# Service robot with shelf module

**Who and why**
- Hotels, clinics and showrooms want goods and drinks brought to people, by something that can also greet and inform them.
- The product is an indoor wheeled service robot without arms. It has a face, a touch screen and a shelf cabinet that comes off.

**Carrying**
- Four open shelves, 10 kg on each, between 450 and 1,600 mm above the floor.
- The cabinet lifts off by hand, without tools, and weighs at most 20 kg empty.

**Driving**
- 1 m/s on the level. Fully loaded, it climbs 5 degree ramps, stands on them without power, and crosses ramped sills of 10 mm.
- Passes 700 mm doorways, so at most 600 mm wide. At most 1,900 mm high.
- Turns round in a 900 mm aisle.
- At most 120 kg without goods, for lifts and raised floors.

**Duty**
- 10 hours between charges, driving four fifths of the time, from a 24 V system.
- Recharges within 6 hours, at a dock or by a lead.

**People**
- The head turns at least 20 degrees each way.
- It stops for people ahead and behind, and when its base touches something. A stop control is in reach on both sides.
- It drives only with the cabinet locked on or fully removed.
- Spilled drinks must not reach the electrics.

**Must fit**
- A 21.5 inch touch monitor, upright, 326 by 521 by 34 mm, with a VESA 100 mount (four M4, 100 mm square).

**Volume, cost, maker**
- 60 a year, built to order.
- A premium product: outlay on tooling matters more than the cost of each piece.
- The maker is a small machine builder. It buys no hardened moulds, and a few people assemble with hand tools.

---

## What ramp, doorway and aisle ask

I plan for 90 kg, but adding up the pieces gives about 104 kg, so I size on the heavier figure. With 40 kg of goods that is 144 kg, or 1,410 N.

- Ramp of 5 degrees: 1,410 × sin 5° = 123 N, plus about 28 N of rolling drag, makes 151 N.
- On two wheels of 170 mm, that is 151 × 0.085 / 2 = 6.4 N m each to climb, and 5.2 N m each to stand.
- 1 m/s needs 112 rpm.

## The choices that set the layout

| Choice | Taken | Weighed against it |
|---|---|---|
| Drive axle | Middle of the base; the widest sweep is 846 mm, at the cabinet's edged rear corners | 200 mm further aft: the front bumper corners sweep 2 × √(265² + 480²) = 1,097 mm, over the aisle's 900 |
| Wheel grip | Drive wheel and front caster share a rocker | Sprung wheels set to the laden 525 N: without the cabinet (835 N) only 310 N stays on the casters, against about 430 N with rockers |
| Cabinet mount | Set down into rails, rolled 24 mm home | Full slide from behind: the rear rollers leave the rails after 48 mm, and a 1.2 m cabinet then stands on one pair |
| Skin | Thermoformed ABS | Injection moulding needs far dearer moulds; sintering large shells costs more for each piece |

## Grip that grows with the load

Each rocker pivots 90 mm ahead of the drive axle. Its caster touches the floor 120 mm ahead of the pivot, so the drive wheel takes 120/210 = 57 % of the pivot's load. I estimate 450 N on the pair with the cabinet empty and 525 N laden. The climb then needs a friction of 151/525 = 0.29.

The rockers swing 4 degrees each way between rubber buffers. That lets a drive wheel rise 0.0698 / (1/210 + 0.571/353) = 10.9 mm above the casters' line, 0.9 more than the sill; the scatter of casters and buffers has to be worked out against it.

One cross shaft carries both rockers, so their moments meet in it and not in the plates. Laden, the floor pushes up with 263 N at a wheel, which also bears its motor, and 171 N at its caster, 84.5 and 60.5 mm outside the post's middle. That is at most 33 N m, or 81 MPa in the 16 mm journal. A threefold knock gives 243 MPa, too much for mild steel, so the shaft is 42CrMo4. Fatigue at its sharp shoulders is still to be worked out.

The hub motors give 8 N m, 15 at peak. Their spring-applied brakes also hold 8 N m, against 5.2 needed. Together they brake with 2 × 8 / 0.085 = 188 N and stop the laden robot from 1 m/s in about 0.4 m on the level. Ramps are taken at 0.5 m/s.

## A tall cabinet that comes off by hand

Four 19 mm rollers run in C-section rails. They enter through gaps in the rails' lips, whose bevels steer them. Pins stop the cabinet at home, and screw heads stop it 24 mm out, where all four rollers stand under gaps.

A sprung hook overlaps the catch's face by nearly 6 mm. A paddle lowers it through 5 degrees, about 10 mm at the hook. The hook's face is raked 23 degrees, so a pull runs within 7 mm of the lever's pivot, and friction keeps it from camming the hook open.

Each shelf is a 2 mm aluminium tray with 22 mm rims. With half of 100 N on one long rim, 50 × 518 / 8 = 3.2 N m gives 20 MPa. All of it at the middle of that rim, 100 × 518 / 4 = 13 N m, gives 80, against a yield of at least 130.

## Frame and skin

Three plates on posts make the base; two 30 mm profiles carry the torso. The floor plate is steel: the rear casters screw straight into it, and its weight lies low. The middle and top plates are aluminium. In steel they would add about 18 kg and use up the 120 kg limit.

| Pieces | Material | Process, and what it asks |
|---|---|---|
| Floor plate | mild steel S235, 6 mm | laser-cut, tapped |
| Mid, top and neck plates | aluminium 5052-H32, 6 mm | laser-cut, tapped |
| Brackets, side frames, flank rails | S235, 3 and 4 mm | laser-cut, bent; 4 mm where shell screws are tapped |
| Caster arms | S355, 8 mm | laser-cut, tapped |
| Torso posts, deck rails | aluminium 6063-T6 | extrusion, sawn; the rails milled |
| Wheel carriers, pivot posts | aluminium 6061-T6 | milled |
| Other posts, neck, bearing housing | aluminium 6061-T6 | turned |
| Neck gear and pinion | 6061-T6, acetal | turned, hobbed |
| Torso, end skirts, deck, chassis covers | ABS, 3 mm | thermoformed; draft and round edges |
| Side skirts, hatch, flank inserts | ABS, 3 mm | cut from sheet |
| Head shells, cups, sensor carriers | PA12 | sintered; no tool |
| Cabinet | 5052-H32, 2 mm, base 4 mm | laser-cut, bent, powder coated |

Where torso, skirts and deck screw to the frame, they have 6 mm holes under flanged M4 heads. That leaves 1 mm each way for the frame's scatter and the plastic's growth in heat.

## The head on a hollow neck

The neck turns in two 6805 bearings. With about 0.015 kg m² in the head, reaching 60 degrees/s in 0.1 s takes 0.16 N m. A geared servo through 36:72 teeth is rated 1 N m at the neck. The display's cable rises through the bore. A pin stops the head at 27 degrees, beyond its working 25.

There the head is only 4 mm from the cabinet, and at the rated 1 N m it would pinch a finger with 1 / 0.078 = 13 N. So the servo is capped at 0.3 N m at the neck, about 4 N, which still covers the 0.16. A spring balance checks the cap on every robot.

## Energy, stopping, leads and spills

I estimate 190 W under way and 120 W standing, 176 W on average. The battery holds 25.2 V × 80 Ah = 2,016 Wh; nine tenths of it last 10.3 hours. It sits aft, against the weight of torso and screen.

I buy battery, hub motors, casters, servo, scanners, controllers, computers and displays. Two laser scanners look out under the skirts, and a switching edge runs round the base. Stop buttons sit 835 mm high on both flanks. Sensors see the cabinet and the shut latch, and its plug closes a loop. The drives run only with all three signals, or with neither cabinet nor plug.

The cabinet's rear corners reach 24 mm further aft than the bumper below them and would touch first. So each has a switching edge of its own, 16 mm thick, which takes the sweep from 807 to 2 × (√(269² + 316²) + 8) = 846 mm. The plug's loop runs through both edges to a resistor: a touch shorts it and stops the robot, while an open loop means no plug. The edges' leads run under the lowest shelf, which lies 15 mm above the cabinet's base to make room for them.

Supply leads climb one torso post and most signals the other. Each wheel's leads are clipped to its rocker and hang in a loose bow up to the plate. Under the deck the top plate is closed but for a cable grommet, and a tray below the latch openings drains through a hose.

## Building and reaching in

1. The floor plate takes the rear casters, dock contacts, pivot shaft, rockers and buffer posts.
2. Covers and bumpers follow, then the mid plate with its electronics and torso posts.
3. The battery slides in from behind before the top plate closes the base.
4. Tray, flank rails, screen and neck go on, then the shells, deck, rails and head.
5. The finished cabinet is set down last. The leads of its edges are drawn in through its sides and joined to the plug before its base goes on, as no hand gets under the lowest shelf afterwards.

For service, with the cabinet off, the screen's computer and its USB hub unscrew through a rear hatch. The battery slides out once the rear skirt, its bracket and two screws are off.

## Check against the brief

| Target | Verdict |
|---|---|
| Four shelves of 10 kg | Met in the shelf, at most 80 MPa of 130; the cabinet's sway is to be tested |
| Shelves at 450 to 1,600 mm | Met: 518 to 1,413 |
| Cabinet off by hand, 20 kg | About 18.9 kg with its switching edges, two handles; to be weighed |
| 1 m/s | Met: 250 W at 8 N m is 298 rpm, and 112 are needed |
| 5 degree ramp, laden | Torque met, 6.4 of 8 N m, or 6.4 × 160 / 144 = 7.1 at the full 120 kg; holding met, 5.2 of 8, or 5.8; grip to be tested |
| 10 mm sills | The rockers allow 10.9; climbing them laden is to be tested |
| 600 wide, 1,900 high | Met: 554 over the cabinet's edges, and 1,684; 591 at the base once widened |
| Turn in 900 | Met: 846 |
| 120 kg | About 104 kg, which leaves 16 for the wider base, the larger battery and any ballast; to be weighed |
| 10 hours at 24 V | 10.3 estimated when new; to be tested. A battery that has lost over 3 % falls short, which takes only months, so it must be larger |
| Recharge in 6 hours | 80 Ah / 16 A = 5 h at full current with the robot asleep; to be tested. Left on at 120 W it takes 80 / 11.2 = 7.1 h, a miss, so it needs a sleep mode for charging |
| Head 20 degrees | Met: 25 each way |
| Stops for people and on touch | To be tested; the base's edge gives at most 16 mm of the 0.4 m stop, so a safe speed near people has to be worked out first |
| Stop control on both sides | Met: 835 mm up on each flank |
| Drives only if locked or removed | Circuit provided; to be tested |
| Spills | To be tested |
| Monitor, VESA 100 | Met: drawn at its full size, on four M4 screws 100 mm square |
| No hardened moulds | Met; the deck rails' section needs an extrusion die |
| Cost | Not costed; forming tools and die must be quoted |
| Assembly with hand tools | Not for clinch nuts, bearings and pins: who presses them in has to be settled |

Weak spots, all still open:

- **Sideways push.** At 1.4 m, about 1,020 × 180 / 1,400 = 131 N lifts a wheel with the cabinet empty, and 107 N without it. Someone leaning on it could tip it, so base and casters must go 30 mm further out on each side, at the cost of room in doorways: 1,020 × 210 / 1,400 = 153 N, and 125 N without the cabinet. A push test must show whether it needs ballast too.
- **Cabinet sway.** I estimate 19 mm at the top under a 190 N pull. The buyer has yet to say whether that will do; if not, the runners and the cabinet's base must be stiffer.
- **Flat battery.** The brakes have no hand lever, so a charger must be plugged in before the robot can be pushed. Until then it could block an escape route, so the hub motors need a hand release that works from outside the covers and springs back, at a price still to be asked. Its way out past rocker and skirt has to be worked out with the motors' maker.
- **Cabinet without feet.** Off the robot it has to lie on its front, emptied. Stood up all the same, it could topple onto someone; it needs a floor stand with the robot's rails and hook, its foot still to be sized and tested against tipping.

## Too easy to push over, for now

Besides the gaps that the table names, three needs are still missed: a base that withstands a push, brakes that can be freed by hand, and a cabinet that can stand off the robot. None of these three changes is in the model that follows. All three hold up its release, the push test first.

design.py (build123d, millimetres) builds the pieces and their assembly, and ends with product, the parts list, where each made piece names the folder of its shop programs. Its other words: bodies: what moves as one, the first standing still; joins: how the copies of a body hold; joints: a tree, each at 0 in the pose drawn; after: joints that move first; holds_by: the pair that keeps a setting, or hand, or load; lifts_off: kept on by its weight, or free to be pulled out; stops: copies that meet at the end of a range; couples: gears, screws, belts and cables; rolls: how it runs on the floor; springs: their two ends; cables: drawn only; order: each copy with the way it comes from, and how far; show: about six seconds of the product at work; along: threaded on before the wire is fixed; carries: the load of its use; yearly: how many are made in a year; spec: the ratings, loads, sizes and flows of such a product; drives: what moves each axis; tools: tool points with their payload. Part 1 of 5:

FILE: design.py
"""Wheeled service robot with a rear shelf cabinet. z is up, the front is -y, and the origin lies on the floor under the drive axle."""
import functools
import math

from build123d import *


def sin(degrees):
    return math.sin(math.radians(degrees))


def cos(degrees):
    return math.cos(math.radians(degrees))


def tan(degrees):
    return math.tan(math.radians(degrees))


# ---------------------------------------------------------------- stock and standard sizes
WALL = 3  # thermoformed ABS
STEEL, STEEL_R = 3, 3  # bent steel sheet and its inside radius
THICK, THICK_R = 4, 4  # the same where it is tapped M4
ALU, ALU_R = 2, 2  # bent aluminium sheet and its inside radius
PLATE = 6  # chassis plates
CLEAR = {2.5: 2.9, 3: 3.4, 4: 4.5, 5: 5.5, 6: 6.6, 8: 9}  # ISO 273 medium
SHELL_HOLE = 6  # under flanged M4 heads: 1 each way for the frame's scatter and the shells' growth in heat
PILOT = 2.3  # for 2.9 thread-forming screws
COUNTERSINK = 11.2  # ISO 10642, M5
CLINCH_HOLE = 5.4  # M4 self-clinching nut
RELIEF = 4  # beside a bent tab
SIDES = (1, -1)

# ---------------------------------------------------------------- skin
FLANK_X, TAPER = 255, 3  # the flanks at the floor, and their lean
SKIRT_Z, SEAM_Z, DECK_Z, SHOULDER_Z = 139, 421, 492, 1446
SEAM_GAP, PANEL_GAP = 1.6, 0.6
NOSE_Y, NOSE_R, CORNER_R = 366, 390, 40  # the rounded ends in plan
CORNER_FADE = ((SEAM_Z, CORNER_R), (900, 16))  # the corner tightens up the torso
RUN_OUT = 0.2  # a blend ends this far outside the face that it runs into
LEAN, BELLY_R, BELLY_Z = 12, 2100, 312  # the flat front, and the curve that takes it down to the tip of the V
EDGE_R, SHOULDER_R = 14, 90
BROW_Z, BROW_SLOPE = 1327, 34
BROW_R = 6  # the tool needs a radius of one wall
CHEST, CHEST_R = ((-226, 1328), (-206, 1378), (-158, 1452)), 790  # (y, z) up the middle, and its radius in plan
BACK_Y, BACK_LEAN, BACK_KNEE_Z, NAPE_Z, NAPE_R = -124, 5.5, 780, 1345, 140
BACK_FACET_Y, BACK_AXIS_Y, BACK_EDGE_R = -131, -326, 10  # the rounded facets between flanks and back
SPLIT_Y, SPLIT_KNEE_Z = -249, 1285  # the flank seam starts here, rises along the back, then along the front
SKIRT_EDGE_LEAN, SKIRT_LAP = 2.5, 14
SKIRT_DRAFT = 1.1
DIMPLE_D, DIMPLE_DEPTH = 11, 4
BACK_PLAY = 0.4  # between the back shell's free side and its standoffs
SKIRT_SCREW_X, SKIRT_SCREW_Z = 181, (149, 260)
SIDE_SCREW_Y = (-120, -32, 32, 120)
BELT_SCREW_Z, BELT_SCREW_X, BELT_SCREW_Y = 431, 85, (-256, -227, -142, 32, 256)
SEAM_SCREW_Z, SEAM_SCREW_PITCH = (524, 693, 1337), 23
SHOULDER_SCREW = (88, -144)
BACK_SCREW_X = 156
DROP_Y, DROP_Z, DROP_LEAN, DROP_LENGTH, DROP_R = -214, 835, 6, 430, (61, 15)  # the teardrop in each flank
DROP_SCREWS = ((16, -69), (68, 3), (45, 220), (16, 450))  # across and along its axis
CUP_D, CUP_FLOOR_D, CUP_DEPTH, CUP_WALL, CUP_FLANGE_D = 80, 64, 26, 2.5, 92
BUTTON_HOLE, BUTTON_STROKE = 22.3, 4  # IEC 60947-5-1

# ---------------------------------------------------------------- chest, measured up the flat front from the middle of the screen
SCREEN_Z, SCREEN, SCREEN_R = 1034, (310, 513), 10
MONITOR, VESA = (326, 521, 34), 100
LENS_UP, LENS_DROP = 283, 4
LENSES = ((-46, 9, 15), (-25, 9, 15), (0, 20, 26), (35, 17, 22))  # x, lens, mouth
GRILLE_X, GRILLE_UP, GRILLE_R, GRILLE_PITCH, GRILLE_HOLE = 76, 284, 13, 3.7, 2.2
CHEST_SCREW_X, CHEST_SCREW_UP = 99, (270, 294)
SLOT, SLOT_UP, SLOT_DEPTH = (94, 7), 304.5, 22
CARRIER, CARRIER_UP = (214, 38, 9), 281.5
SPEAKER = (28, 6)
CAMERA_BAR, CAMERA_SCREW_X = (96, 26, 14), (-56.5, 51.5)
DEPTH_CAMERA, DEPTH_CAMERA_FORE, DEPTH_CAMERA_SCREWS, DEPTH_WALL = (90, 18, 22), 8, (45, 18), 5
MIC_X, MIC_Z, MIC_HOLE = 22.5, (1378, 1419), 2.5
MIC_SCREW_X, MIC_SCREW_Z = 28, (1372, 1424)
MIC_CARRIER, MIC_BOARD, MIC_BOARD_PITCH, MIC_CAPSULE = (70, 68, 10), (56, 58), 48, (4, 8)

# ---------------------------------------------------------------- back
VENT_Z, VENT_PITCH, VENT_HOLE, VENT_RINGS = 1299, 7.5, 4.5, (3, 4, 5)
FAN, FAN_PITCH, FAN_HOLE = (80, 25), 71.5, 4.4
HATCH, HATCH_Z, HATCH_SCREWS = (185, 300), 1095, (168, 278)
HATCH_OPENING, HATCH_R = (146, 256), 10

# ---------------------------------------------------------------- head and neck
NECK_Y, NECK_D, NECK_Z = -129, 76, (1447, 1472)
HEAD_Z, HEAD_WALL, HEAD_EDGE_R = 1552, 2.5, 4
HEAD_ROWS = ((-47, 121, 85), (-24, 132, 95.5), (0, 137, 100), (27, 131, 95), (53, 115, 81))  # y, half width, half height
FACE, FACE_SHEET, FACE_LAP = (111, 75), 2, 5
HEAD_SCREW_Y = -5
HEAD_PANEL, HEAD_PANEL_DEPTH = (106, 72), 0.6  # the sunk oval in its back
DISPLAY, DISPLAY_SCREWS = (165, 100, 9), (140, 70)
HEAD_FRAME_Y, HEAD_SHEET, HEAD_BOSSES, HEAD_FOOT_PITCH = -28, 4, (190, 40), (44, 26)
NECK_RANGE, NECK_STOP = 25, 27  # the pin stops the head 4 short of the cabinet
NECK_PLATE_Z = 1372
BEARING = (25, 37, 7)  # 6805
NECK_BORE, GEAR_BORE, NECK_LAND_D, NECK_NOTCH = 14, 12, 28.5, 32
HOUSING_D, HOUSING_FLANGE, HOUSING_H, HOUSING_SCREW_R, HOUSING_ANGLES = 46, (70, 5), 50, 29.5, (-105, -35, 35, 105)
GEAR_TAP, HEAD_TAP = (10, 13), (10, 13)  # tapped and drilled depths in the neck
SEAT_PRESS, SHAFT_PRESS, RING_PLAY = 0.02, 0.01, 0.02  # N7 at the lower bearing and k5 at the upper; the other ring of each slides
NECK_WAIST = (24.4, 12, 45, 2)  # between the journals: diameter, from, to, and its ramps
MODULE, GEAR_TEETH, PINION_TEETH, GEAR_FACE, GEAR_Z, BACKLASH = 1, 72, 36, 8, 1360, 0.1
CENTRE_PLAY = 0.2  # the gears stand this much wide, for the play of their screws
END_PLAY = 0.2  # the gear seats on the neck's foot, this much short of the lower bearing
GEAR_SCREW_R, STOP_PIN_R, STOP_PIN, HORN, HORN_PITCH = 9.75, 29, (6, 16), (20, 5), 13
STOP_PIN_HOLE = 5.97  # reamed for a press fit
SERVO, SERVO_OFFSET, SERVO_SCREWS = (28.5, 46.5, 34), 10, ((11, -30), (11, 9))

# ---------------------------------------------------------------- chassis cover and bumper
COVER_X, COVER_Y, COVER_R, COVER_DRAFT, COVER_CORNER_R, COVER_EDGE_R = 251, 362, 400, 2, 8, 5  # at the floor
COVER_Z, LEDGE_Z, WELL_Z = 36, 106, 137
WELL, WELL_RIM, WELL_SIDE_RIM = ((COVER_X, 100), (75, 228)), 18, 13  # the raised middle, clear of both scanners' fans
COVER_SCREW_Y, COVER_SCREW_Z = (-192, -32, 32, 192), 85
BUMPER_H, BUMPER_OUT = 28, 16
BUMPER_LEAD_X, BUMPER_LEAD_D = -100, 8
SCANNER_Y, SCANNER_OPTIC_D, SCANNER_RING_D = 277, 84, 92  # the ring opens the ledge under it
SCANNER, SCANNER_SCREWS = (100, 86), (70, 56)
GAP_SHEET = 2

# ---------------------------------------------------------------- chassis, all
FLOOR_Z, MID_Z, TOP_Z = 96, 215, 386  # undersides of the three plates
PLATE_Y, FLOOR_X, MID_X, TOP_X = 350, 239, 232, 224
POST_D, LOWER_POST, UPPER_POST = 20, (140, 140), (170, 225)
TAP_DEPTH, DRILL_DEPTH = 14, 18
WHEEL_X, WHEEL_D, WHEEL_W, AXLE_D, AXLE_FLATS = 212, 170, 45, 16, 14
# Each drive wheel shares a rocker with the front caster of its side, so that its grip grows with the load: the pair bears 450 N empty and 525 N laden,
# and a laden climb of 5 degrees needs a friction of 0.29. The brakes give 188 N; the rear casters lift at 254 N without the cabinet and 284 N with it.
# Sideways nothing is sprung, and it takes 13 % of its weight at shoulder height to lift a wheel.
ROCKER_X, PIVOT_Y, ROCKER_SWING = 156, -90, 4
ROCKER_W, ROCKER_LEG, ROCKER_HUB_R, ROCKER_FILLET, ROCKER_WINDOW = 35, 48, 18, 7, (36, -50, 130)  # the window's diameter, y and z
PIVOT_D, PIVOT_BODY_D, PIVOT_PLAY, PIVOT_END_PLAY, PIVOT_TAP, PIVOT_WASHER = 16, 20, 0.04, 0.5, (21, 26), (24, 8.4, 2)
PIVOT_POST, PIVOT_POST_PITCH, BUSH, BUSH_FLANGE = (20, 40), 24, (18, 12), (24, 1)
BUFFER, BUFFER_Y, BUFFER_SHOULDER_Z, BUFFER_SHANK_D, BUFFER_HOLE = (32, 3), 56, 148, 12, 22
CASTER_ARM_SHEET, CASTER_ARM_END, CASTER_ARM_SCREWS = 8, -42, (18, 42, -75)  # pitches in x and y, and their middle
CLAMP_SHEET, CLAMP_PITCH, CLAMP_GAP = 10, 26, 1
LEAD_X, LEAD_CLIP_Z, LEAD_CLIP_D, CLIP_TAP = 117, 119, 13, (8, 11)
REAR_CASTER, FRONT_CASTER = (180, 238, 75, 25, 96), (188, -232, 65, 22, 80)  # x, y, wheel, trail, height
CASTER_W, CASTER_PITCH, CASTER_PLATE = 25, 50, (66, 2)
FLOOR_WINDOWS = ((230, 185, -227), (160, 110, -55), (240, 110, 265))  # width, length, y
FLOOR_BAYS = ((172, -97, 97), (136.5, -117, 33), (103, -20, 20), (140, -400, -165))  # x, and from y to y: for wheel, carrier, lead and front caster
DRAIN, DRAIN_HOLE, HOSE, HOSE_Z = (-112, 118), 16, (14, 10), (80, 384)
BATTERY, BATTERY_Y, BATTERY_PLAY = (300, 160, 150), 232, 1  # aft, against the weight of torso and screen
BATTERY_PIN, BATTERY_PIN_X, BATTERY_LUG, BATTERY_LUG_X, BATTERY_GRIP = (8, 12), 100, (16, 20, 4), 40, (110, 18, 26)
BATTERY_SOCKET, BATTERY_SOCKET_PITCH, BATTERY_NOSE, BATTERY_NOSE_UP = (90, 26, 46), 106, (56, 16, 22), 24
BATTERY_CONTACT, BATTERY_CONTACT_X = (6, 12), 14
BATTERY_RIM, BATTERY_TAB, BATTERY_WINDOW = 22, (40, 34), (76, 56)
SWITCH_Y, SWITCH_Z, SWITCH_RECESS = 18, 300, 28  # the switch panel, sunk into the right flank
SWITCH_BRACKET, SWITCH_FOOT = (180, 44, 25), (160, -188)  # its width, upper edge and foot; pitch and x of its screws
SWITCH_WELL, SWITCH_MOUTH, SWITCH_FLANGE, SWITCH_WELL_R = (168, 76), (176, 86), 8, 10
MAIN_SWITCH_X, SWITCH_D, SWITCH_PITCH, SWITCH_TURN, SWITCH_STUDS = -42, 36, 56, 90, (18, 56)
PANEL_POINTS, PUSH_STROKE, PANEL_DEPTH = {"Reset button": (20, 19), "Brake release": (20, -19), "Charging socket": (60, 0)}, 2, 30
KEY_TURN, KEY_BARREL, KEY_BOW = 90, (14, 16), (2.5, 20, 22)
CONTACT_Y, CONTACT_BLOCK, CONTACT_STRIP, CONTACT_X, CONTACT_PITCH, CONTACT_POST_X = 180, (120, 60, 12), (18, 60, 2), 18, 36, 48
SPACER_D, SPACER_H, CONTACT_BORE = 16, 52, (11, 6)
CONTACT_WASHER, CONTACT_NUT, LUG, LUG_BARREL, LUG_SPRING = (12, 4.3, 1), (7, 3.2), (8, 4.3, 0.8), (5.5, 8, 16), (9, 4.3, 1)  # the barrel's diameter, from, to
DOCK_GROMMET, DOCK_LEAD = (0, 125), (4, 122)
CHARGE_DIODES = (0, 65, (80, 50, 25), (96, 0))  # on the floor plate; as in UNITS
FRAME_Z, FRAME_WINDOWS = (141, 441), ((240, 120, 0, 300), (240, 54, 0, 193), (90, 76, 185, 326), (90, 76, -185, 326))  # width, height, y, z
MID_TAB_Y, TOP_TAB_Y, TAB_W, TAB_REACH, TAB_SCREW = 170, 101, 60, 32, (21, 36)
COVER_TAB_Y, COVER_TAB_X = 127, 222
TONGUE, TONGUE_Z = (40, 34), 415
UPRIGHT_W, LEG_END, FOOT_W, FOOT_PITCH, HANGER_FOOT, UPRIGHT_FOOT = 24, 6, 38, 24, 20, 32
GROMMET_HOLE, GROMMET_BORE = 26, 22
MID_GROMMETS = ((106, 0), (-106, 0), (104, 88), (-104, 88), (-95, -265))
FLOOR_GROMMETS, TOP_GROMMETS = (*MID_GROMMETS[2:4], DOCK_GROMMET), ((72, -146), (-72, -146), (74, 126))
UNITS = {  # x, y, case, and the pitch of the holes in its foot
    "Motor controller": (0, -50, (140, 96, 32), (156, 70)),
    "Navigation computer": (0, -175, (130, 110, 55), (146, 80)),
    "Safety controller": (-175, -140, (45, 100, 90), (0, 116)),
    "Converter": (110, -258, (56, 80, 28), (0, 96)),
    "Main fuse": (190, 100, (24, 40, 26), (0, 56)),
    "Charge fuse": (-180, 150, (24, 40, 26), (0, 56)),
}
SOCKET, SMALL_SOCKET, SOCKET_RIM = (12, 11, 6), (9, 9, 2.5), 1.5
PORTS = {  # the sockets on top of each unit
    "Motor controller": {"left motor": (52, 36), "return": (30, 36), "logic": (-12, 36), "right motor": (-52, 36),
                         "plus": (52, -36), "minus": (24, -36), "CAN": (0, -36), "safety": (-44, -36)},
    "Navigation computer": {"safety": (-44, 44), "supply": (-22, 44), "CAN": (0, 44), "battery": (22, 44), "module": (44, 44),
                            "front scanner": (-44, -44), "screen": (-22, -44), "rear scanner": (0, -44)},
    "Safety controller": {name: (14 * column, 40 - 16 * row) for row, names in enumerate((
        ("reset", "key", "supply"), ("front bumper", "release", "rear bumper"), ("latch", "module", "plug"), ("contactor 1", "rear scanner", "drive"),
        ("contactor 2", "left stop", "right stop"), ("front scanner", "network"))) for column, name in enumerate(names, -1)},
    "Converter": {"inlet": (16, 29), "computer": (-16, -29), "monitor": (0, -29), "hub": (16, -29)},
    "Main fuse": {"inlet": (0, 10), "outlet": (0, -10)},
    "Charge fuse": {"inlet": (0, 10), "outlet": (0, -10)},
    "Charge diodes": {"dock plus": (24, 14), "dock minus": (4, 14), "charger": (-24, 14), "plus": (-24, -14), "minus": (-4, -14)},
    "Battery socket": {name: (16 * k, 0) for k, name in enumerate(("charge plus", "charge minus", "data", "minus", "plus"), -2)},
}
SCANNER_PORTS = {"safety": (-4, -35), "network": (4, -25)}  # y and z on its side
CONTACTORS, CONTACTOR, CONTACTOR_PITCH, CONTACTOR_STUDS = ((190, 22), (190, -60)), (40, 58), 56, (22, 12)
BOARD_Y, BOARD, BOARD_HOLES, BOARD_LIFT = 60, (160, 100, 1.6), (150, 90), 10
BOARD_PLUGS = {"inlet": (60, 0), "safety": (-38, -40), "navigation": (-18, -40), "controller": (18, -40), "converter": (38, -40), "module": (58, -40),
               "switched": (-60, -2), "neck": (-58, -40), "right brake": (-48, 40), "release": (20, 40), "left brake": (48, 40)}

# ---------------------------------------------------------------- torso frame, all
PROFILE, PROFILE_X, PROFILE_Y, PROFILE_SLOT, PROFILE_CORE, PROFILE_TAP = 30, 110, -146, (8.2, 2.2, 16.5, 9), 6.8, 20
PROFILE_ROOM, PROFILE_PIN, PROFILE_PIN_Y, PROFILE_PIN_HOLE = 1, (8, 16), 11.5, 7.97  # two pins in its slots clock each post
SETTING_HOLE = (5.2, 13)  # in the floor of a slot: the tip of one long screw sets the height of what it holds
ARM_Z, ARM_W = (524, 693, 1200), 30
STRIP_Z, STRIP_EDGE = (505, 1346), 5.5
POST_BRACKET_UP, POST_BRACKET_FOOT = 24, (22, 38)
TRAY_Z, TRAY, TRAY_SCREWS, TIE_X, TIE_Z = 1040, (246, 270), 220, (62, 86), (935, 1120)
COMPUTER, COMPUTER_Z, COMPUTER_PITCH, HUB, HUB_Z, HUB_PITCH = (116, 112, 48), 1095, (75, 128), (100, 40, 22), 985, (116, 0)
COMPUTER_PORT, HUB_PORT_Y, HUB_PORT_Z = (-128, 1060), (-155, -145), (975, 995)
LINK_PORTS, LINK_LOOP_Z = ((15, -125), (-25, -148)), 900  # under the computer and under the hub; each plug has 50 of straight room
MONITOR_PORTS = {"supply": (60, -150), "picture": (0, 170)}
CABLE_RING_Z = (580, 740)
SCREEN_BRACKET, SCREEN_BRACKET_Z, MONITOR_GAP = (-65, 80, 131), (1000, 1075), 0.5

# ---------------------------------------------------------------- deck and module lock
DECK_EDGE_R, DECK_DRAFT = 6, 1.2
CHANNEL_X, CHANNEL_Z, CHANNEL_DRAFT = 147, 443, 4
CHANNEL_FLARE_Y, CHANNEL_FLARE = 300, 20  # the banks open out toward the rear
GROOVE_X, GROOVE_Y, GROOVE_R, GROOVE_SLOPE = 36, 340, 6, 12  # two drains in the rear rim
RIB_X, RIB_W, RIB_Z, RIB_RAMP = 84, 16, 455, (300, 448)
RAIL_Y = (-20, 300)
RAIL_X, RAIL_FOOT, RAIL_SLOT, RAIL_H, RAIL_SCREW_X, RAIL_SCREW_Y = (110, 122, 126, 141), 4, 19.5, 28, 134, (5, 140, 275)
RAIL_PIN_D, RAIL_PIN_HOLE, RAIL_STOP_D, RAIL_GAP, RAIL_GAP_R, RAIL_FUNNEL = 5, 4.97, 10, 24, 4, 3
ROLLER, ROLLER_Y, ROLLER_PLAY, ROLLER_STUD, ROLLER_HOLE = (19, 8), (48, 252), 1.5, 12, 6.1
MODULE_TRAVEL = 24  # out to the stops, where all four rollers stand under the gaps in the lips
RUNNER_X, RUNNER_Z, RUNNER_LENGTH, RUNNER_FLANGE, RUNNER_SCREW_X, RUNNER_SCREW_Y = 102, 446, 300, 72, 84, (15, 105, 195, 285)
PADDLE, PADDLE_Y, PADDLE_Z = (52, 42, 5), 332, 444
LATCH_PIVOT, LATCH_GUIDE, LATCH_SWING, LATCH_PIN_D, LATCH_PLAY, LEVER_H = (170, 428), (235, 411), 5, 6, 0.2, 20
HOOK_Y, HOOK_Z, HOOK_W, HOOK_RAKE, CATCH_Z = 283, 482, 20, 23, 475  # the catch passes 26 over the paddle, clear of a finger
LATCH_SPRING_Y, LATCH_SPRING = 260, (1, 12, 7, 40)  # wire, outside, coils, free length
LATCH_FOOT_X, LATCH_FOOT_Y, PADDLE_SCREW_Y = -24, (175, 230), (322, 338)
PLUG_X, PLUG_Y, PLUG, SOCKET_PITCH = 32, 235, (40, 30, 44), 54
PLUG_NOSE, PLUG_FLOAT, PLUG_GAP = (26, 16, 12), 3, 1.5  # the rail pins stop the module, not the plug
CATCH_W, CATCH_SCREW, CATCH_SETTING = 130, (45, 289), 3
LATCH_SENSOR, MODULE_SENSOR = (0, 110), (32, 160)  # under the lever's tail and under the cabinet's base
SENSOR, SENSOR_HOLE, SENSOR_GAP, SENSOR_NUT, SENSOR_SEAL = (18, 60), 18.5, 3, (24, 4), (24, 18, 1.2)
LATCH_SENSOR_GAP = 2  # the lever's edge is a small target
DECK_GROMMET_HOLE, DECK_GROMMET_LIP, SEAL_GRIP = 20, (24, 1), 0.2
COLLAR_SHEET, COLLAR_RIM, FOAM_SHEET, FOAM_W, FOAM_SQUEEZE = 2, 8, 10, 8, 2
DRIP_TRAY, DRIP_TRAY_Y, DRIP_WALL, DRIP_FALL, GUTTER_W, GUTTER_START = (70, 91, 15), 313.5, 2, 1, 20, (-29, 281)
DRIP_SCREWS, SPIGOT = ((41, 320), (-112, 102)), (10.4, 7, 26)

# ---------------------------------------------------------------- cabinet
CABINET_X, CABINET_Y, CABINET_Z = 261, (-26, 308), (499, 1684)
CABINET_FLANGE, CABINET_TAB_X, CABINET_BASE = 22, 146, 4
SHELF_ROWS, SHELF_RIM, SHELF_DROP = (525, 790, 1105, 1420), 22, 11  # screw rows; leads run under the lowest shelf
SHELF_SCREW_X, SHELF_SCREW_Y, TOP_SCREW = (224, 243), (13, 275), (244, 1667)
FLANGE_SCREW_X, FLANGE_SCREW_Y, MAT = 247, (10, 145, 285), 1.5
FOOT_SCREW_X, FOOT_SCREW_Y = (60, 120), -12  # a tab at the front's foot, like the one at its top, holds it down to the base ahead of the runners
SHELF_PLAY = 0.6  # at each side, for both coats and the scatter of four bends
GRIP_ROW, HANDLE_X, HANDLE_Y = 3, 215, 112  # two handles hang under this shelf, beside the empty cabinet's centre of gravity
HANDLE, HANDLE_FOOT, HANDLE_PITCH = (10, 110, 42), (18, 2), 138  # bar, span and height
BASE_RIM = (472, 30)  # carries the open rear of both sides in to the runners
CABINET_EDGE, CABINET_EDGE_R = (28, 16, 1170), 8  # on both rear corners, which reach 24 further aft than the bumper: width, thickness, length
EDGE_LEAD_D, EDGE_LEAD_HOLE, EDGE_LEAD_Y, EDGE_LEAD_Z, PLUG_LEAD_HOLE = 3, 5, 301.5, 510, 9

# ---------------------------------------------------------------- worked out
STANDING = (Align.CENTER, Align.CENTER, Align.MIN)
HANGING = (Align.CENTER, Align.CENTER, Align.MAX)
UP, DOWN, FORE, AFT = (0, 0, 1), (0, 0, -1), (0, -1, 0), (0, 1, 0)
FLOOR_TOP, MID_TOP, TOP_TOP, NECK_PLATE_TOP = (z + PLATE for z in (FLOOR_Z, MID_Z, TOP_Z, NECK_PLATE_Z))
AXLE_Z = WHEEL_D / 2
PIVOT_Z = (FLOOR_TOP + MID_Z) / 2
CARRIER_FACE_X = ROCKER_X - ROCKER_W / 2
PIVOT_POST_X = CARRIER_FACE_X - BUSH_FLANGE[1] - PIVOT_POST[0] / 2
PIVOT_END_X = ROCKER_X + ROCKER_W / 2 + BUSH_FLANGE[1] + PIVOT_END_PLAY
CLAMP_Z = AXLE_Z - AXLE_D / 2
CASTER_ARM_Z = FRONT_CASTER[4]
BATTERY_Z, BATTERY_FRONT, BATTERY_REAR = MID_TOP + STEEL, BATTERY_Y - BATTERY[1] / 2, BATTERY_Y + BATTERY[1] / 2
BATTERY_SOCKET_Y = BATTERY_FRONT - 2 - BATTERY_SOCKET[1] / 2
PROFILE_FRONT = PROFILE_Y - PROFILE / 2
RAIL_Z = TOP_TOP + SPACER_H
ROLLER_X, ROLLER_Z = RAIL_X[1] - ROLLER_PLAY - ROLLER[1] / 2, RAIL_Z + RAIL_FOOT + ROLLER[0] / 2
RAIL_PIN_Y, RAIL_STOP_Y = ROLLER_Y[0] - (ROLLER[0] + RAIL_PIN_D) / 2, ROLLER_Y[0] + MODULE_TRAVEL + (ROLLER[0] + RAIL_STOP_D) / 2
BASE_Z = CABINET_Z[0] - CABINET_BASE
CONTACT_Z = FLOOR_Z - SPACER_H - CONTACT_BLOCK[2]
SERVO_X = MODULE * (GEAR_TEETH + PINION_TEETH) / 2 + CENTRE_PLAY
BEARING_Z = (NECK_PLATE_Z, NECK_PLATE_Z + HOUSING_H - BEARING[2])
LEVER_Z = LATCH_PIVOT[1] - LEVER_H / 2


def flank_x(z):
    return FLANK_X - z * tan(TAPER)


def front_y(z):
    return -NOSE_Y - RUN_OUT + BELLY_R * (1 - cos(LEAN)) + (z - BELLY_Z - BELLY_R * sin(LEAN)) * tan(LEAN)


def back_y(z):
    return BACK_Y + (z - BACK_KNEE_Z) * tan(BACK_LEAN)


def split_y(z):
    return SPLIT_Y + (min(z, SPLIT_KNEE_Z) - SEAM_Z) * tan(BACK_LEAN) + max(z - SPLIT_KNEE_Z, 0) * tan(LEAN)


def skirt_edge_y(z):
    return SPLIT_Y + (SEAM_Z - z) * tan(SKIRT_EDGE_LEAN)


def on_flank(y, z):
    return y, z / cos(TAPER)


def flank_level(z, depth):
    """How far up the flank's plane a point lies that is z high and so deep inside it."""
    return (z + depth * sin(TAPER)) / cos(TAPER)


FLANK = {side: Plane((side * FLANK_X, 0, 0), x_dir=AFT, z_dir=(cos(TAPER), 0, side * sin(TAPER))) for side in SIDES}
FRONT = Plane((0, front_y(SCREEN_Z), SCREEN_Z), x_dir=(1, 0, 0), z_dir=(0, -cos(LEAN), sin(LEAN)))
BROW = Plane((0, front_y(BROW_Z), BROW_Z), x_dir=(1, 0, 0), z_dir=(0, sin(BROW_SLOPE), cos(BROW_SLOPE)))
VENT, HATCH_PLANE = (Plane((0, back_y(z), z), x_dir=(-1, 0, 0), z_dir=(0, cos(BACK_LEAN), -sin(BACK_LEAN))) for z in (VENT_Z, HATCH_Z))
COVER_WALL = Plane((COVER_X, 0, 0), x_dir=AFT, z_dir=(cos(COVER_DRAFT), 0, sin(COVER_DRAFT)))
SWITCH = Plane(FLANK[-1].location * Pos(*on_flank(SWITCH_Y, SWITCH_Z), WALL + SWITCH_RECESS))  # z points in
HEAD = Location((0, NECK_Y, HEAD_Z))
HALF_TURNS = (Rot(0, 0, 0), Rot(0, 0, 180))
CHEST_ARC = Edge.make_three_point_arc(*CHEST)
CHEST_AXIS_Y = CHEST[1][0] + CHEST_R


# ---------------------------------------------------------------- where the screws sit: z of each seat points out along the screw
def seat(point, outward):
    return Location(Plane(point, z_dir=outward))


def grid(width, length, x=0, y=0):
    return [(x + i * width / 2, y + j * length / 2) for i in (SIDES if width else (0,)) for j in (SIDES if length else (0,))]


def corners(x, y):
    return grid(2 * x, 2 * y)


def level(points, z, outward=UP):
    return [seat((x, y, z), outward) for x, y in points]


def on(plane, points, height=0, way=1):
    return [seat(plane.from_local_coords((x, y, height)), plane.z_dir * way) for x, y in points]


def both_ends(seats):
    return [turn * place for turn in HALF_TURNS for place in seats]


def sunk(seats, depth):
    """The seats of the nuts that lie so deep behind these screws."""
    return [place * Pos(0, 0, -depth) * Rot(180, 0, 0) for place in seats]


def flank_seats(points, height=0):
    return [place for side in SIDES for place in on(FLANK[side], points, side * height, side)]


def nose_seat(x, z, depth=0):
    """On the rounded front; its y points up."""
    outward = Vector(x, -math.sqrt(NOSE_R ** 2 - x ** 2), 0) / NOSE_R
    return Location(Plane(Vector(0, NOSE_R - NOSE_Y, z) + outward * (NOSE_R - depth), x_dir=Vector(UP).cross(outward), z_dir=outward))


def chest_seat(x, z, depth=0):
    centre, radius = CHEST_ARC.arc_center, CHEST_ARC.radius
    rise = (z - centre.Y) / radius
    run = math.sqrt(1 - rise ** 2)
    reach = CHEST_AXIS_Y - centre.X + radius * run
    ahead = Vector(x, -math.sqrt(reach ** 2 - x ** 2), 0) / reach
    outward = ahead * run + Vector(UP) * rise
    return Location(Plane(Vector(0, CHEST_AXIS_Y, z) + ahead * reach - outward * depth, x_dir=Vector(UP).cross(ahead), z_dir=outward))


def arm_z(z, x):
    """The height of a flank rail's arm where it passes x."""
    return z - (flank_x(z) - x) * tan(TAPER)


def hexagonal(pitch, keep):
    reach = range(-6, 7)
    return [(pitch * (i + j / 2), pitch * j * sin(60)) for j in reach for i in reach if keep(i, j)]


def drop_point(across, along):
    y, z = on_flank(DROP_Y, DROP_Z)
    return y + across * cos(DROP_LEAN) + along * sin(DROP_LEAN), z - across * sin(DROP_LEAN) + along * cos(DROP_LEAN)


GRILLE_POINTS = hexagonal(GRILLE_PITCH, lambda i, j: GRILLE_PITCH * math.sqrt(i * i + i * j + j * j) < GRILLE_R)
VENT_POINTS = hexagonal(VENT_PITCH, lambda i, j: max(abs(i), abs(j), abs(i + j)) in VENT_RINGS)
STRIP_POINTS = [on_flank(split_y(z) + way * SEAM_SCREW_PITCH / 2, z) for z in SEAM_SCREW_Z for way in SIDES]
STRIP_POINTS += [drop_point(way * across, along) for across, along in DROP_SCREWS for way in SIDES]
BELT_POINTS = [on_flank(y, BELT_SCREW_Z) for y in BELT_SCREW_Y]
SIDE_POINTS = [on_flank(y, SKIRT_SCREW_Z[0]) for y in SIDE_SCREW_Y]
LAP_POINTS = [on_flank(skirt_edge_y(z) - SKIRT_LAP / 2, z) for z in SKIRT_SCREW_Z]
COVER_POINTS = [(y, COVER_SCREW_Z / cos(COVER_DRAFT)) for y in COVER_SCREW_Y]
CHEST_POINTS = [(side * CHEST_SCREW_X, up) for side in SIDES for up in CHEST_SCREW_UP]
SKIRT_LOW_SEATS = [nose_seat(x, SKIRT_SCREW_Z[0], DIMPLE_DEPTH) for x in (-SKIRT_SCREW_X, 0, SKIRT_SCREW_X)]
SKIRT_MID_SEAT = nose_seat(0, SKIRT_SCREW_Z[1], DIMPLE_DEPTH)
SKIRT_LAP_SEATS = flank_seats(LAP_POINTS, RUN_OUT)
TORSO_NOSE_SEATS = [nose_seat(side * BELT_SCREW_X, BELT_SCREW_Z) for side in SIDES]
DECK_NOSE_SEATS = [HALF_TURNS[1] * nose_seat(side * BELT_SCREW_X, BELT_SCREW_Z, 0.1) for side in SIDES]
BACK_SEATS = [seat((side * BACK_SCREW_X, BACK_Y - DIMPLE_DEPTH + BACK_PLAY, arm_z(z, BACK_SCREW_X)), AFT) for side in SIDES for z in ARM_Z[:2]]
SHOULDER_POINTS = grid(2 * SHOULDER_SCREW[0], 0, y=SHOULDER_SCREW[1])
MIC_SEATS = [chest_seat(side * MIC_X, z) for side in SIDES for z in MIC_Z]
MIC_SCREW_SEATS = [chest_seat(side * MIC_SCREW_X, z) for side in SIDES for z in MIC_SCREW_Z]
MIC_PLANE = Plane(chest_seat(0, sum(MIC_Z) / 2, WALL + MIC_CARRIER[2]))
HEAD_SEATS = [seat((side * (HEAD_ROWS[2][1] - 0.8), HEAD_SCREW_Y, 0), (side, 0, 0)) for side in SIDES]

HANGERS = both_ends([place * Pos(0, MID_Z - SKIRT_SCREW_Z[0], -WALL) for place in SKIRT_LOW_SEATS])
UPRIGHT_H = SKIRT_SCREW_Z[1] - MID_TOP
MID_UPRIGHTS = both_ends([SKIRT_MID_SEAT * Pos(0, -UPRIGHT_H, -WALL)])
TOP_UPRIGHTS = [place * Pos(0, -UPRIGHT_H, -WALL - gap) for seats, gap in ((TORSO_NOSE_SEATS, 0.2), (DECK_NOSE_SEATS, 0.4)) for place in seats]


def foot_seats(brackets, reach, way):
    return [place * seat((side * FOOT_PITCH / 2, way * THICK, -reach), (0, way, 0)) for place in brackets for side in SIDES]


def tab_points(z, tab_y):
    x = round(flank_x(z) - WALL - THICK - TAB_SCREW[0])
    return [point for centre in corners(x, tab_y) for point in grid(0, TAB_SCREW[1], *centre)]


def unit_points(name):
    x, y, _, pitch = UNITS[name]
    return grid(*pitch, x, y)


def caster_points(x, y):
    return grid(CASTER_PITCH, CASTER_PITCH, x, y)


def arm_points(x):
    return grid(*CASTER_ARM_SCREWS[:2], x, CASTER_ARM_SCREWS[2])


REAR_CASTER_POINTS = [point for side in SIDES for point in caster_points(side * REAR_CASTER[0], REAR_CASTER[1])]
PIVOT_POST_POINTS, BUFFER_POINTS = grid(2 * PIVOT_POST_X, PIVOT_POST_PITCH, y=PIVOT_Y), grid(2 * ROCKER_X, 0, y=BUFFER_Y)
LOWER_POINTS, UPPER_POINTS = grid(2 * LOWER_POST[0], 0, y=LOWER_POST[1]), corners(*UPPER_POST)
CHASSIS_POST_POINTS = PIVOT_POST_POINTS + BUFFER_POINTS + LOWER_POINTS
CHARGE_DIODE_POINTS = grid(*CHARGE_DIODES[3], *CHARGE_DIODES[:2])
PROFILE_POINTS = grid(2 * PROFILE_X, 0, y=PROFILE_Y)
PROFILE_PIN_POINTS = [point for centre in PROFILE_POINTS for point in grid(0, 2 * PROFILE_PIN_Y, *centre)]
BATTERY_LUG_POINTS = grid(2 * BATTERY_LUG_X, 0, y=BATTERY_REAR + BATTERY_LUG[1] / 2)
BATTERY_CONTACTS = [seat((side * BATTERY_CONTACT_X, BATTERY_SOCKET_Y + (BATTERY_SOCKET[1] + BATTERY_NOSE[1]) / 2, BATTERY_Z + BATTERY_NOSE_UP), AFT) for side in SIDES]
BATTERY_SOCKET_POINTS = grid(BATTERY_SOCKET_PITCH, 0, y=BATTERY_SOCKET_Y)
SCANNER_POINTS = [point for end in SIDES for point in grid(*SCANNER_SCREWS, y=end * SCANNER_Y)]
UNIT_POINTS = [point for name in UNITS for point in unit_points(name)] + [point for centre in CONTACTORS for point in grid(0, CONTACTOR_PITCH, *centre)]
BOARD_POSTS = grid(*BOARD_HOLES) + grid(BOARD_HOLES[0], 0) + grid(0, BOARD_HOLES[1])
BOARD_POINTS = [(x, BOARD_Y + y) for x, y in BOARD_POSTS]
RAIL_POINTS = [(side * RAIL_SCREW_X, y) for side in SIDES for y in RAIL_SCREW_Y]
SWITCH_FOOT_POINTS = grid(0, SWITCH_FOOT[0], SWITCH_FOOT[1], SWITCH_Y)
SWITCH_SEATS = on(SWITCH, grid(SWITCH_PITCH, 0, MAIN_SWITCH_X), -STEEL, -1)
PANEL_SEATS = dict(zip(PANEL_POINTS, on(SWITCH, PANEL_POINTS.values(), 0, -1)))
CONTACT_POST_POINTS = grid(2 * CONTACT_POST_X, 0, y=CONTACT_Y)
CONTACT_STUD_POINTS = grid(2 * CONTACT_X, CONTACT_PITCH, y=CONTACT_Y)
POST_BRACKET_POINTS = [(side * PROFILE_X, PROFILE_FRONT - reach) for side in SIDES for reach in POST_BRACKET_FOOT]
LATCH_FOOT_POINTS = [(LATCH_FOOT_X, y) for y in LATCH_FOOT_Y]
SOCKET_POINTS = grid(0, SOCKET_PITCH, PLUG_X, PLUG_Y - PLUG[1] / 2)
PLUG_MIDDLE = (PLUG_X, PLUG_Y + PLUG_GAP + PLUG[1] / 2)
PLUG_POINTS = grid(PLUG[0] - 16, 0, *PLUG_MIDDLE)
CATCH_POINTS = grid(2 * CATCH_SCREW[0], 0, y=CATCH_SCREW[1])
RUNNER_POINTS = [(side * RUNNER_SCREW_X, y) for side in SIDES for y in RUNNER_SCREW_Y]
FLANGE_POINTS = [(side * FLANGE_SCREW_X, y) for side in SIDES for y in FLANGE_SCREW_Y] + [(side * x, FOOT_SCREW_Y) for side in SIDES for x in FOOT_SCREW_X]
HANDLE_POINTS = grid(2 * HANDLE_X, HANDLE_PITCH, y=HANDLE_Y)
HOUSING_POINTS = [(HOUSING_SCREW_R * cos(angle), HOUSING_SCREW_R * sin(angle)) for angle in HOUSING_ANGLES]
SERVO_POINTS = [(side * x, y) for x, y in SERVO_SCREWS for side in SIDES]
GEAR_SCREW_POINTS = [(GEAR_SCREW_R * cos(angle), GEAR_SCREW_R * sin(angle)) for angle in (0, 120, 240)]
HEAD_FOOT_POINTS = grid(*HEAD_FOOT_PITCH, y=3)
POST_BRACKET_SEATS = [seat((side * PROFILE_X, PROFILE_FRONT - STEEL, TOP_TOP + POST_BRACKET_UP), FORE) for side in SIDES]
ARM_SEATS = [seat((side * PROFILE_X, PROFILE_FRONT - THICK, arm_z(z, PROFILE_X)), FORE) for side in SIDES for z in ARM_Z]
TRAY_SEATS = [seat((x, PROFILE_FRONT - ALU, z), FORE) for x, z in grid(2 * PROFILE_X, TRAY_SCREWS, y=TRAY_Z)]
SCREEN_BRACKET_SEATS = [seat((side * (PROFILE_X + PROFILE / 2 + STEEL), PROFILE_Y, z), (side, 0, 0)) for side in SIDES for z in SCREEN_BRACKET_Z]
SETTING_SEATS = {"flank rails": ARM_SEATS[1::3], "tray": TRAY_SEATS[::2], "screen bracket": SCREEN_BRACKET_SEATS[1::2]}
TRAY_UNIT_POINTS = grid(*COMPUTER_PITCH, y=COMPUTER_Z - TRAY_Z) + grid(*HUB_PITCH, y=HUB_Z - TRAY_Z)
TRAY_PLANE = Plane((0, PROFILE_FRONT, TRAY_Z), x_dir=(1, 0, 0), z_dir=FORE)
HEAD_FRAME_PLANE = Plane((0, HEAD_FRAME_Y, 0), x_dir=(1, 0, 0), z_dir=FORE)
CABINET_TOP_SEATS = [seat((side * TOP_SCREW[0], CABINET_Y[0], TOP_SCREW[1]), FORE) for side in SIDES]


def shelf_seats(z):
    front = [seat((side * x, CABINET_Y[0], z), FORE) for side in SIDES for x in SHELF_SCREW_X]
    return front + [seat((side * CABINET_X, y, z), (side, 0, 0)) for side in SIDES for y in SHELF_SCREW_Y]


def at_neck(points, x=0):
    return [(x + u, NECK_Y + v) for u, v in points]


# ---------------------------------------------------------------- features that many pieces share
def holes(seats, diameter, depth=20, above=2):
    with Locations(*[place * Pos(0, 0, above) for place in seats]):
        Cylinder(diameter / 2, depth + above, align=HANGING, mode=Mode.SUBTRACT)


def circles(points, diameter):
    with Locations(*points):
        Circle(diameter / 2, mode=Mode.SUBTRACT)


def blind_holes(seats, thread, tapped=TAP_DEPTH, drilled=DRILL_DEPTH):
    """Tapped holes with the tap drill's run below them."""
    core = {3: 2.5, 4: 3.3, 6: 5, 8: 6.8}[thread]
    holes(seats, thread, tapped, 0)
    holes(seats, core, drilled, 0)


def turned(points):
    """A revolve about z of the outline (radius, z)."""
    with BuildPart() as part:
        with BuildSketch(Plane.XZ):
            Polygon(*points, align=None)
        revolve(axis=Axis.Z)
    return part.part


def bent_strip(points, thickness, radius, plane):
    """The section of bent sheet that lies to the left of the line through the points."""
    points = [Vector(point) for point in points]
    ways = [(b - a).normalized() for a, b in zip(points, points[1:])]
    lefts = [Vector(-way.Y, way.X) for way in ways]
    others = [point + (a + b) * (thickness / (1 + a.dot(b))) for point, a, b in zip(points, lefts[:1] + lefts, lefts + lefts[-1:])]
    with BuildSketch(plane) as strip:
        Polygon(*others[::-1], *points, align=None)
        for k in range(1, len(points) - 1):
            outer, inner = (points[k], others[k]) if ways[k - 1].cross(ways[k]).Z > 0 else (others[k], points[k])
            fillet(strip.vertices().sort_by_distance(outer)[0], radius + thickness)
            fillet(strip.vertices().sort_by_distance(inner)[0], radius)
    return strip.sketch


def flange(middle, width, out, toward, length, thickness, radius, angle=90):
    """A flange on a sheet's edge. middle: where the bend starts on the inside face; out: along the sheet; toward: the side that it folds to."""
    out, toward = Vector(out).normalized(), Vector(toward).normalized()
    ends = [(r * sin(angle), radius - r * cos(angle)) for r in (radius, radius + thickness)]
    tips = [(x + length * cos(angle), y + length * sin(angle)) for x, y in ends]
    with BuildPart() as part:
        with BuildSketch(Plane(middle, x_dir=out, z_dir=out.cross(toward))):
            with BuildLine():
                Line((0, 0), (0, -thickness))
                TangentArc((0, 0), ends[0], tangent=(1, 0))
                TangentArc((0, -thickness), ends[1], tangent=(1, 0))
                Polyline(ends[0], *tips, ends[1])
            make_face()
        extrude(amount=width / 2, both=True)
    return part.part


def tall(edges, height=20):
    return [edge for edge in edges if edge.bounding_box().size.Z > height]


def top_edges(part):
    return part.faces().filter_by(Plane.XY).sort_by(Axis.Z)[-1].edges()


def plate_outline(half_width):
    with BuildSketch() as outline:
        Rectangle(2 * half_width, 2 * NOSE_Y)
        for end in SIDES:
            with Locations((0, end * (NOSE_R - NOSE_Y))):
                Circle(PLATE_Y + NOSE_R - NOSE_Y, mode=Mode.INTERSECT)
        fillet([corner for corner in outline.vertices() if abs(corner.Y) > 100], 30)
    return outline.sketch


# ---------------------------------------------------------------- the skin: each body at inset 0 is the outside, at WALL the forming tool
def flanks(inset, z0, z1=None, y=0):
    """The torso as seen from the front, with its shoulders if no top is given."""
    top, side = z1 or SHOULDER_Z - inset, inset / cos(TAPER)
    with BuildSketch(Plane.XZ.offset(-y)) as outline:
        Polygon((side - flank_x(z0), z0), (flank_x(z0) - side, z0), (flank_x(top) - side, top), (side - flank_x(top), top), align=None)
        if not z1:
            fillet(outline.vertices().group_by(Axis.Y)[-1], SHOULDER_R - inset)
    return outline.sketch

def belly(inset, z0, z1, rear):
    """The front as seen from the side."""
    y0, radius = -NOSE_Y - RUN_OUT + inset, BELLY_R - inset
    knee = (y0 + radius * (1 - cos(LEAN)), BELLY_Z + radius * sin(LEAN))
    with BuildSketch(Plane.YZ) as outline:
        with BuildLine():
            Polyline(knee, (knee[0] + (z1 - knee[1]) * tan(LEAN), z1), (rear, z1), (rear, z0), (y0, z0), (y0, BELLY_Z))
            TangentArc((y0, BELLY_Z), knee, tangent=(0, 1))
        make_face()
    return outline.sketch


def nose_section(inset, z, corner, rear):
    with BuildSketch(Plane.XY.offset(z)) as outline:
        with Locations((0, NOSE_R - NOSE_Y)):
            Circle(NOSE_R - inset)
        with Locations((0, rear)):
            Rectangle(2 * (flank_x(z) + RUN_OUT - inset), NOSE_R, align=(Align.CENTER, Align.MAX), mode=Mode.INTERSECT)
        fillet(outline.vertices().group_by(Axis.Y)[0], corner - inset)
    return outline.sketch


def dimple(inset, open_end=0):
    """A recess for a screw head, with walls at 45 degrees; it may run on downward to the edge."""
    floor, rise = DIMPLE_D + 2 * inset * tan(22.5), DIMPLE_DEPTH + 3
    with BuildPart() as part:
        for z, width in ((-inset, floor), (rise - inset, floor + 2 * rise)):
            with BuildSketch(Plane.XY.offset(z)):
                with Locations((0, -open_end / 2)):
                    SlotCenterToCenter(open_end, width, rotation=90) if open_end else Circle(width / 2)
        loft(ruled=True)
    return part.part


def chest(inset, rear):
    centre = CHEST_ARC.arc_center
    with BuildPart() as part:
        with BuildSketch(Plane((0, CHEST_AXIS_Y, 0), x_dir=(-sin(30), cos(30), 0), z_dir=(cos(30), sin(30), 0))):
            with Locations((centre.X - CHEST_AXIS_Y, centre.Y)):
                Circle(CHEST_ARC.radius - inset)
            with Locations((-CHEST_R, SHOULDER_Z - 60)):
                Rectangle(400, 200, mode=Mode.INTERSECT)
        revolve(axis=Axis((0, CHEST_AXIS_Y, 0), DOWN), revolution_arc=60)
        extrude(flanks(inset, BROW_Z - 25, y=rear), amount=300, dir=FORE, mode=Mode.INTERSECT)
        bulge = part.faces().sort_by(Axis.Y)[0]
        fillet([edge for edge in bulge.edges() if edge.bounding_box().max.Z > BROW_Z], EDGE_R - inset)
        split(bisect_by=BROW.offset(inset))
        underside = part.faces().filter_by(BROW)[0]
        fillet(underside.edges().sort_by(Axis.Y)[0], BROW_R - inset)
    return part.part


@functools.cache
def front_body(inset):
    rear, z0 = -100 + inset, SEAM_Z - 130 - inset
    with BuildPart() as part:
        extrude(belly(inset, z0, BROW_Z + 8 + inset, rear), amount=FLANK_X, both=True)
        extrude(flanks(inset, z0 - 1, SHOULDER_Z), amount=2 * NOSE_Y, both=True, mode=Mode.INTERSECT)
        fillet([edge for edge in tall(part.edges()) if edge.center().Y < rear - 1], EDGE_R - inset)
        rows = ((z0 - 1, CORNER_R), *CORNER_FADE, (SHOULDER_Z, CORNER_FADE[1][1]))
        loft([nose_section(inset, z, corner, rear + 10) for z, corner in rows], ruled=True, mode=Mode.INTERSECT)
        add(chest(inset, rear))
    return part.part


@functools.cache
def back_body(inset):
    fore, z0 = -300 - inset, SEAM_Z - 100 - inset
    radius = [math.hypot(flank_x(z), BACK_FACET_Y - BACK_AXIS_Y) - inset for z in (z0, NAPE_Z)]
    with BuildPart() as part:
        with BuildSketch(Plane((0, BACK_AXIS_Y, 0), x_dir=(1, 0, 0), z_dir=FORE)):
            with BuildLine():
                side = Line((radius[0], z0 - 1), (radius[1], NAPE_Z))
                nape = JernArc(side @ 1, side % 1, NAPE_R - inset, 75)
                Polyline(nape @ 1, (0, (nape @ 1).Y), (0, z0 - 1), side @ 0)
            make_face()
        revolve(axis=Axis((0, BACK_AXIS_Y, 0), UP), revolution_arc=180)
        extrude(flanks(inset, z0, y=fore), amount=300, dir=AFT, mode=Mode.INTERSECT)
        fillet([edge for edge in part.edges() if edge.center().Y > fore + 1 and edge.bounding_box().max.Z > z0 + 1
                and edge.bounding_box().size.X < 300], BACK_EDGE_R - inset)
        with BuildSketch(Plane.YZ):
            with BuildLine():
                start = (back_y(NAPE_Z) - inset, NAPE_Z)
                nape = JernArc(start, (sin(BACK_LEAN), cos(BACK_LEAN)), NAPE_R - inset, 55)
                Polyline(start, (BACK_Y - inset, BACK_KNEE_Z), (BACK_Y - inset, z0 - 10), (0, z0 - 10), (0, SHOULDER_Z + 20),
                         ((nape @ 1).X, SHOULDER_Z + 20), nape @ 1)
            make_face()
        extrude(amount=FLANK_X, both=True, mode=Mode.SUBTRACT)
        with Locations(*BACK_SEATS):
            add(dimple(inset), mode=Mode.SUBTRACT)
        rings = part.edges(Select.LAST).filter_by(GeomType.CIRCLE).group_by(Axis.Y)
        fillet(rings[0], WALL + inset)
        fillet(rings[-1], 2 * WALL - inset)
    return part.part


def skirt_flank(side):
    outward = (side, -tan(SKIRT_DRAFT), tan(TAPER) - tan(SKIRT_DRAFT) * tan(SKIRT_EDGE_LEAN))
    return Plane((side * flank_x(SEAM_Z), SPLIT_Y - SKIRT_LAP, SEAM_Z), z_dir=outward)


@functools.cache
def skirt_body(inset):
    z0, z1, rear = SKIRT_Z - 40 - inset, SEAM_Z + 40 + inset, -150 + inset
    with BuildPart() as part:
        with Locations((0, NOSE_R - NOSE_Y, z0)):
            Cylinder(NOSE_R - inset, z1 - z0, rotation=(0, 0, 90), align=STANDING)
        split(bisect_by=Plane.XZ.offset(-rear))
        for side in SIDES:
            split(bisect_by=skirt_flank(side).offset(-inset), keep=Keep.BOTTOM)
        fillet([edge for edge in tall(part.edges()) if edge.center().Y < rear - 1], CORNER_R - inset)
        extrude(belly(inset, z0 - 1, BROW_Z, 0), amount=2 * FLANK_X, both=True, mode=Mode.INTERSECT)
        with Locations(*SKIRT_LOW_SEATS):
            add(dimple(inset, open_end=70), mode=Mode.SUBTRACT)
        with Locations(SKIRT_MID_SEAT):
            add(dimple(inset), mode=Mode.SUBTRACT)
    return part.part


@functools.cache
def deck_body(inset):
    z0, fore = SEAM_Z - 30 - inset, BACK_Y - 40 - inset

    def blank(top):
        with BuildPart() as block:
            with Locations((0, NOSE_Y - NOSE_R, z0)):
                Cone(*(NOSE_R - inset - (z - SEAM_Z) * tan(DECK_DRAFT) for z in (z0, top)), top - z0, rotation=(0, 0, -90), align=STANDING)
            extrude(flanks(inset, z0 - 1, top + 1, fore), amount=2 * NOSE_Y, dir=AFT, mode=Mode.INTERSECT)
            fillet([edge for edge in tall(block.edges()) if edge.center().Y > 0], CORNER_R - inset)
        return block.part

    def rounded(solid):
        return solid.fillet(DECK_EDGE_R - inset, [edge for edge in top_edges(solid) if edge.center().Y > fore + 1])

    with BuildPart() as bank:
        add(blank(DECK_Z - inset))
        split(bisect_by=Plane((CHANNEL_X, 0, CHANNEL_Z), z_dir=(cos(CHANNEL_DRAFT), 0, -sin(CHANNEL_DRAFT))).offset(inset))
        flare = Plane((CHANNEL_X, CHANNEL_FLARE_Y, CHANNEL_Z), z_dir=(cos(CHANNEL_FLARE), -sin(CHANNEL_FLARE), -tan(CHANNEL_DRAFT)))
        split(bisect_by=flare.offset(inset))
        fillet([edge for edge in tall(bank.edges()) if edge.center().Y > 0 and edge.center().X < 1.2 * CHANNEL_X], DECK_EDGE_R + 1 - inset)
    with BuildPart() as rib:
        with BuildSketch(Plane.YZ.offset(RIB_X)):
            Polygon((fore, CHANNEL_Z - 10), (NOSE_Y - 16 - inset, CHANNEL_Z - 10), (NOSE_Y - 18 - inset, RIB_RAMP[1] - inset),
                    (RIB_RAMP[0], RIB_Z - inset), (fore, RIB_Z - inset), align=None)
        extrude(amount=RIB_W, both=True)
        for side in SIDES:
            wall = Plane((RIB_X + side * RIB_W / 2, 0, CHANNEL_Z), z_dir=(side * cos(CHANNEL_DRAFT), 0, sin(CHANNEL_DRAFT)))
            split(bisect_by=wall.offset(-inset), keep=Keep.BOTTOM)
        fillet([edge for edge in rib.edges() if edge.center().Y > fore + 1 and edge.bounding_box().max.Z > CHANNEL_Z
                and not (edge.bounding_box().size.Y < 1 and edge.center().Y < RIB_RAMP[0] + 1)], DECK_EDGE_R - inset)
    with BuildPart() as part:
        add(rounded(bank.part))
        add(rib.part)
        mirror(about=Plane.YZ)
        add(rounded(blank(CHANNEL_Z - inset)))
        with Locations(*[seat((side * GROOVE_X, GROOVE_Y, CHANNEL_Z + GROOVE_R), (0, cos(GROOVE_SLOPE), -sin(GROOVE_SLOPE))) for side in SIDES]):
            Cylinder(GROOVE_R + inset, 70, mode=Mode.SUBTRACT)
    return part.part


def cover_block(inset, top, rear):
    z0 = COVER_Z - 20 - inset
    with BuildPart() as part:
        with Locations((0, COVER_R - COVER_Y, z0)):
            Cone(*(COVER_R - inset - z * tan(COVER_DRAFT) for z in (z0, top)), top - z0, rotation=(0, 0, 90), align=STANDING)
        split(bisect_by=Plane.XZ.offset(-rear))
        for turn in HALF_TURNS:
            split(bisect_by=Plane(turn * COVER_WALL.offset(-inset).location), keep=Keep.BOTTOM)
    return part.part


@functools.cache
def cover_body(inset):
    rear = 30 + inset
    (x0, y0), (x1, y1) = WELL

    def rounded(solid):
        solid = solid.fillet(COVER_CORNER_R - inset, [edge for edge in tall(solid.edges()) if edge.center().Y < 0])
        return solid.fillet(COVER_EDGE_R - inset, [edge for edge in top_edges(solid) if edge.center().Y < rear - 1])

    with BuildPart() as well:
        add(cover_block(inset, WELL_Z - inset, rear))
        for outward in (Vector(y1 - y0, x1 - x0, 0), Vector(y0 - y1, x1 - x0, 0), Vector(FORE)):
            wall = Plane((math.copysign(x1, outward.X), -y1, LEDGE_Z), z_dir=outward.normalized() + Vector(0, 0, tan(CHANNEL_DRAFT)))
            split(bisect_by=wall.offset(-inset), keep=Keep.BOTTOM)
    with BuildPart() as part:
        add(rounded(cover_block(inset, LEDGE_Z - inset, rear)))
        add(rounded(well.part))
    return part.part


@functools.cache
def head_body(inset):
    with BuildPart() as part:
        for k, (y, half_width, half_height) in enumerate(HEAD_ROWS):
            with BuildSketch(Plane.XZ.offset(-y)):
                Ellipse(half_width - inset * (1 + 0.05 * abs(k - 2)), half_height - inset * (1 + 0.05 * abs(k - 2)))
        loft()
        if inset:
            split(bisect_by=Plane.XZ.offset(-HEAD_ROWS[0][0] - FACE_SHEET - inset), keep=Keep.BOTTOM)
            split(bisect_by=Plane.XZ.offset(inset - HEAD_ROWS[-1][0]))
        else:
            fillet([face.outer_wire().edge() for face in part.faces().filter_by(Plane.XZ)], HEAD_EDGE_R)
    return part.part


def beyond_seam(way):
    """All that lies in front of the flank seam (-1) or behind it (1), above the skirt."""
    z0, z1 = SEAM_Z + SEAM_GAP / 2, SHOULDER_Z + 10
    with BuildSketch(Plane.YZ) as outline:
        Polygon(*[(split_y(z) + way * PANEL_GAP / 2, z) for z in (z0, SPLIT_KNEE_Z, z1)], (way * 500, z1), (way * 500, z0), align=None)
    return outline.sketch


def drop_plane(side):
    """The teardrop is cut square to the other flank, on which the shell lies."""
    return Plane((side * flank_x(DROP_Z), DROP_Y, DROP_Z), x_dir=AFT, z_dir=FLANK[-side].z_dir)
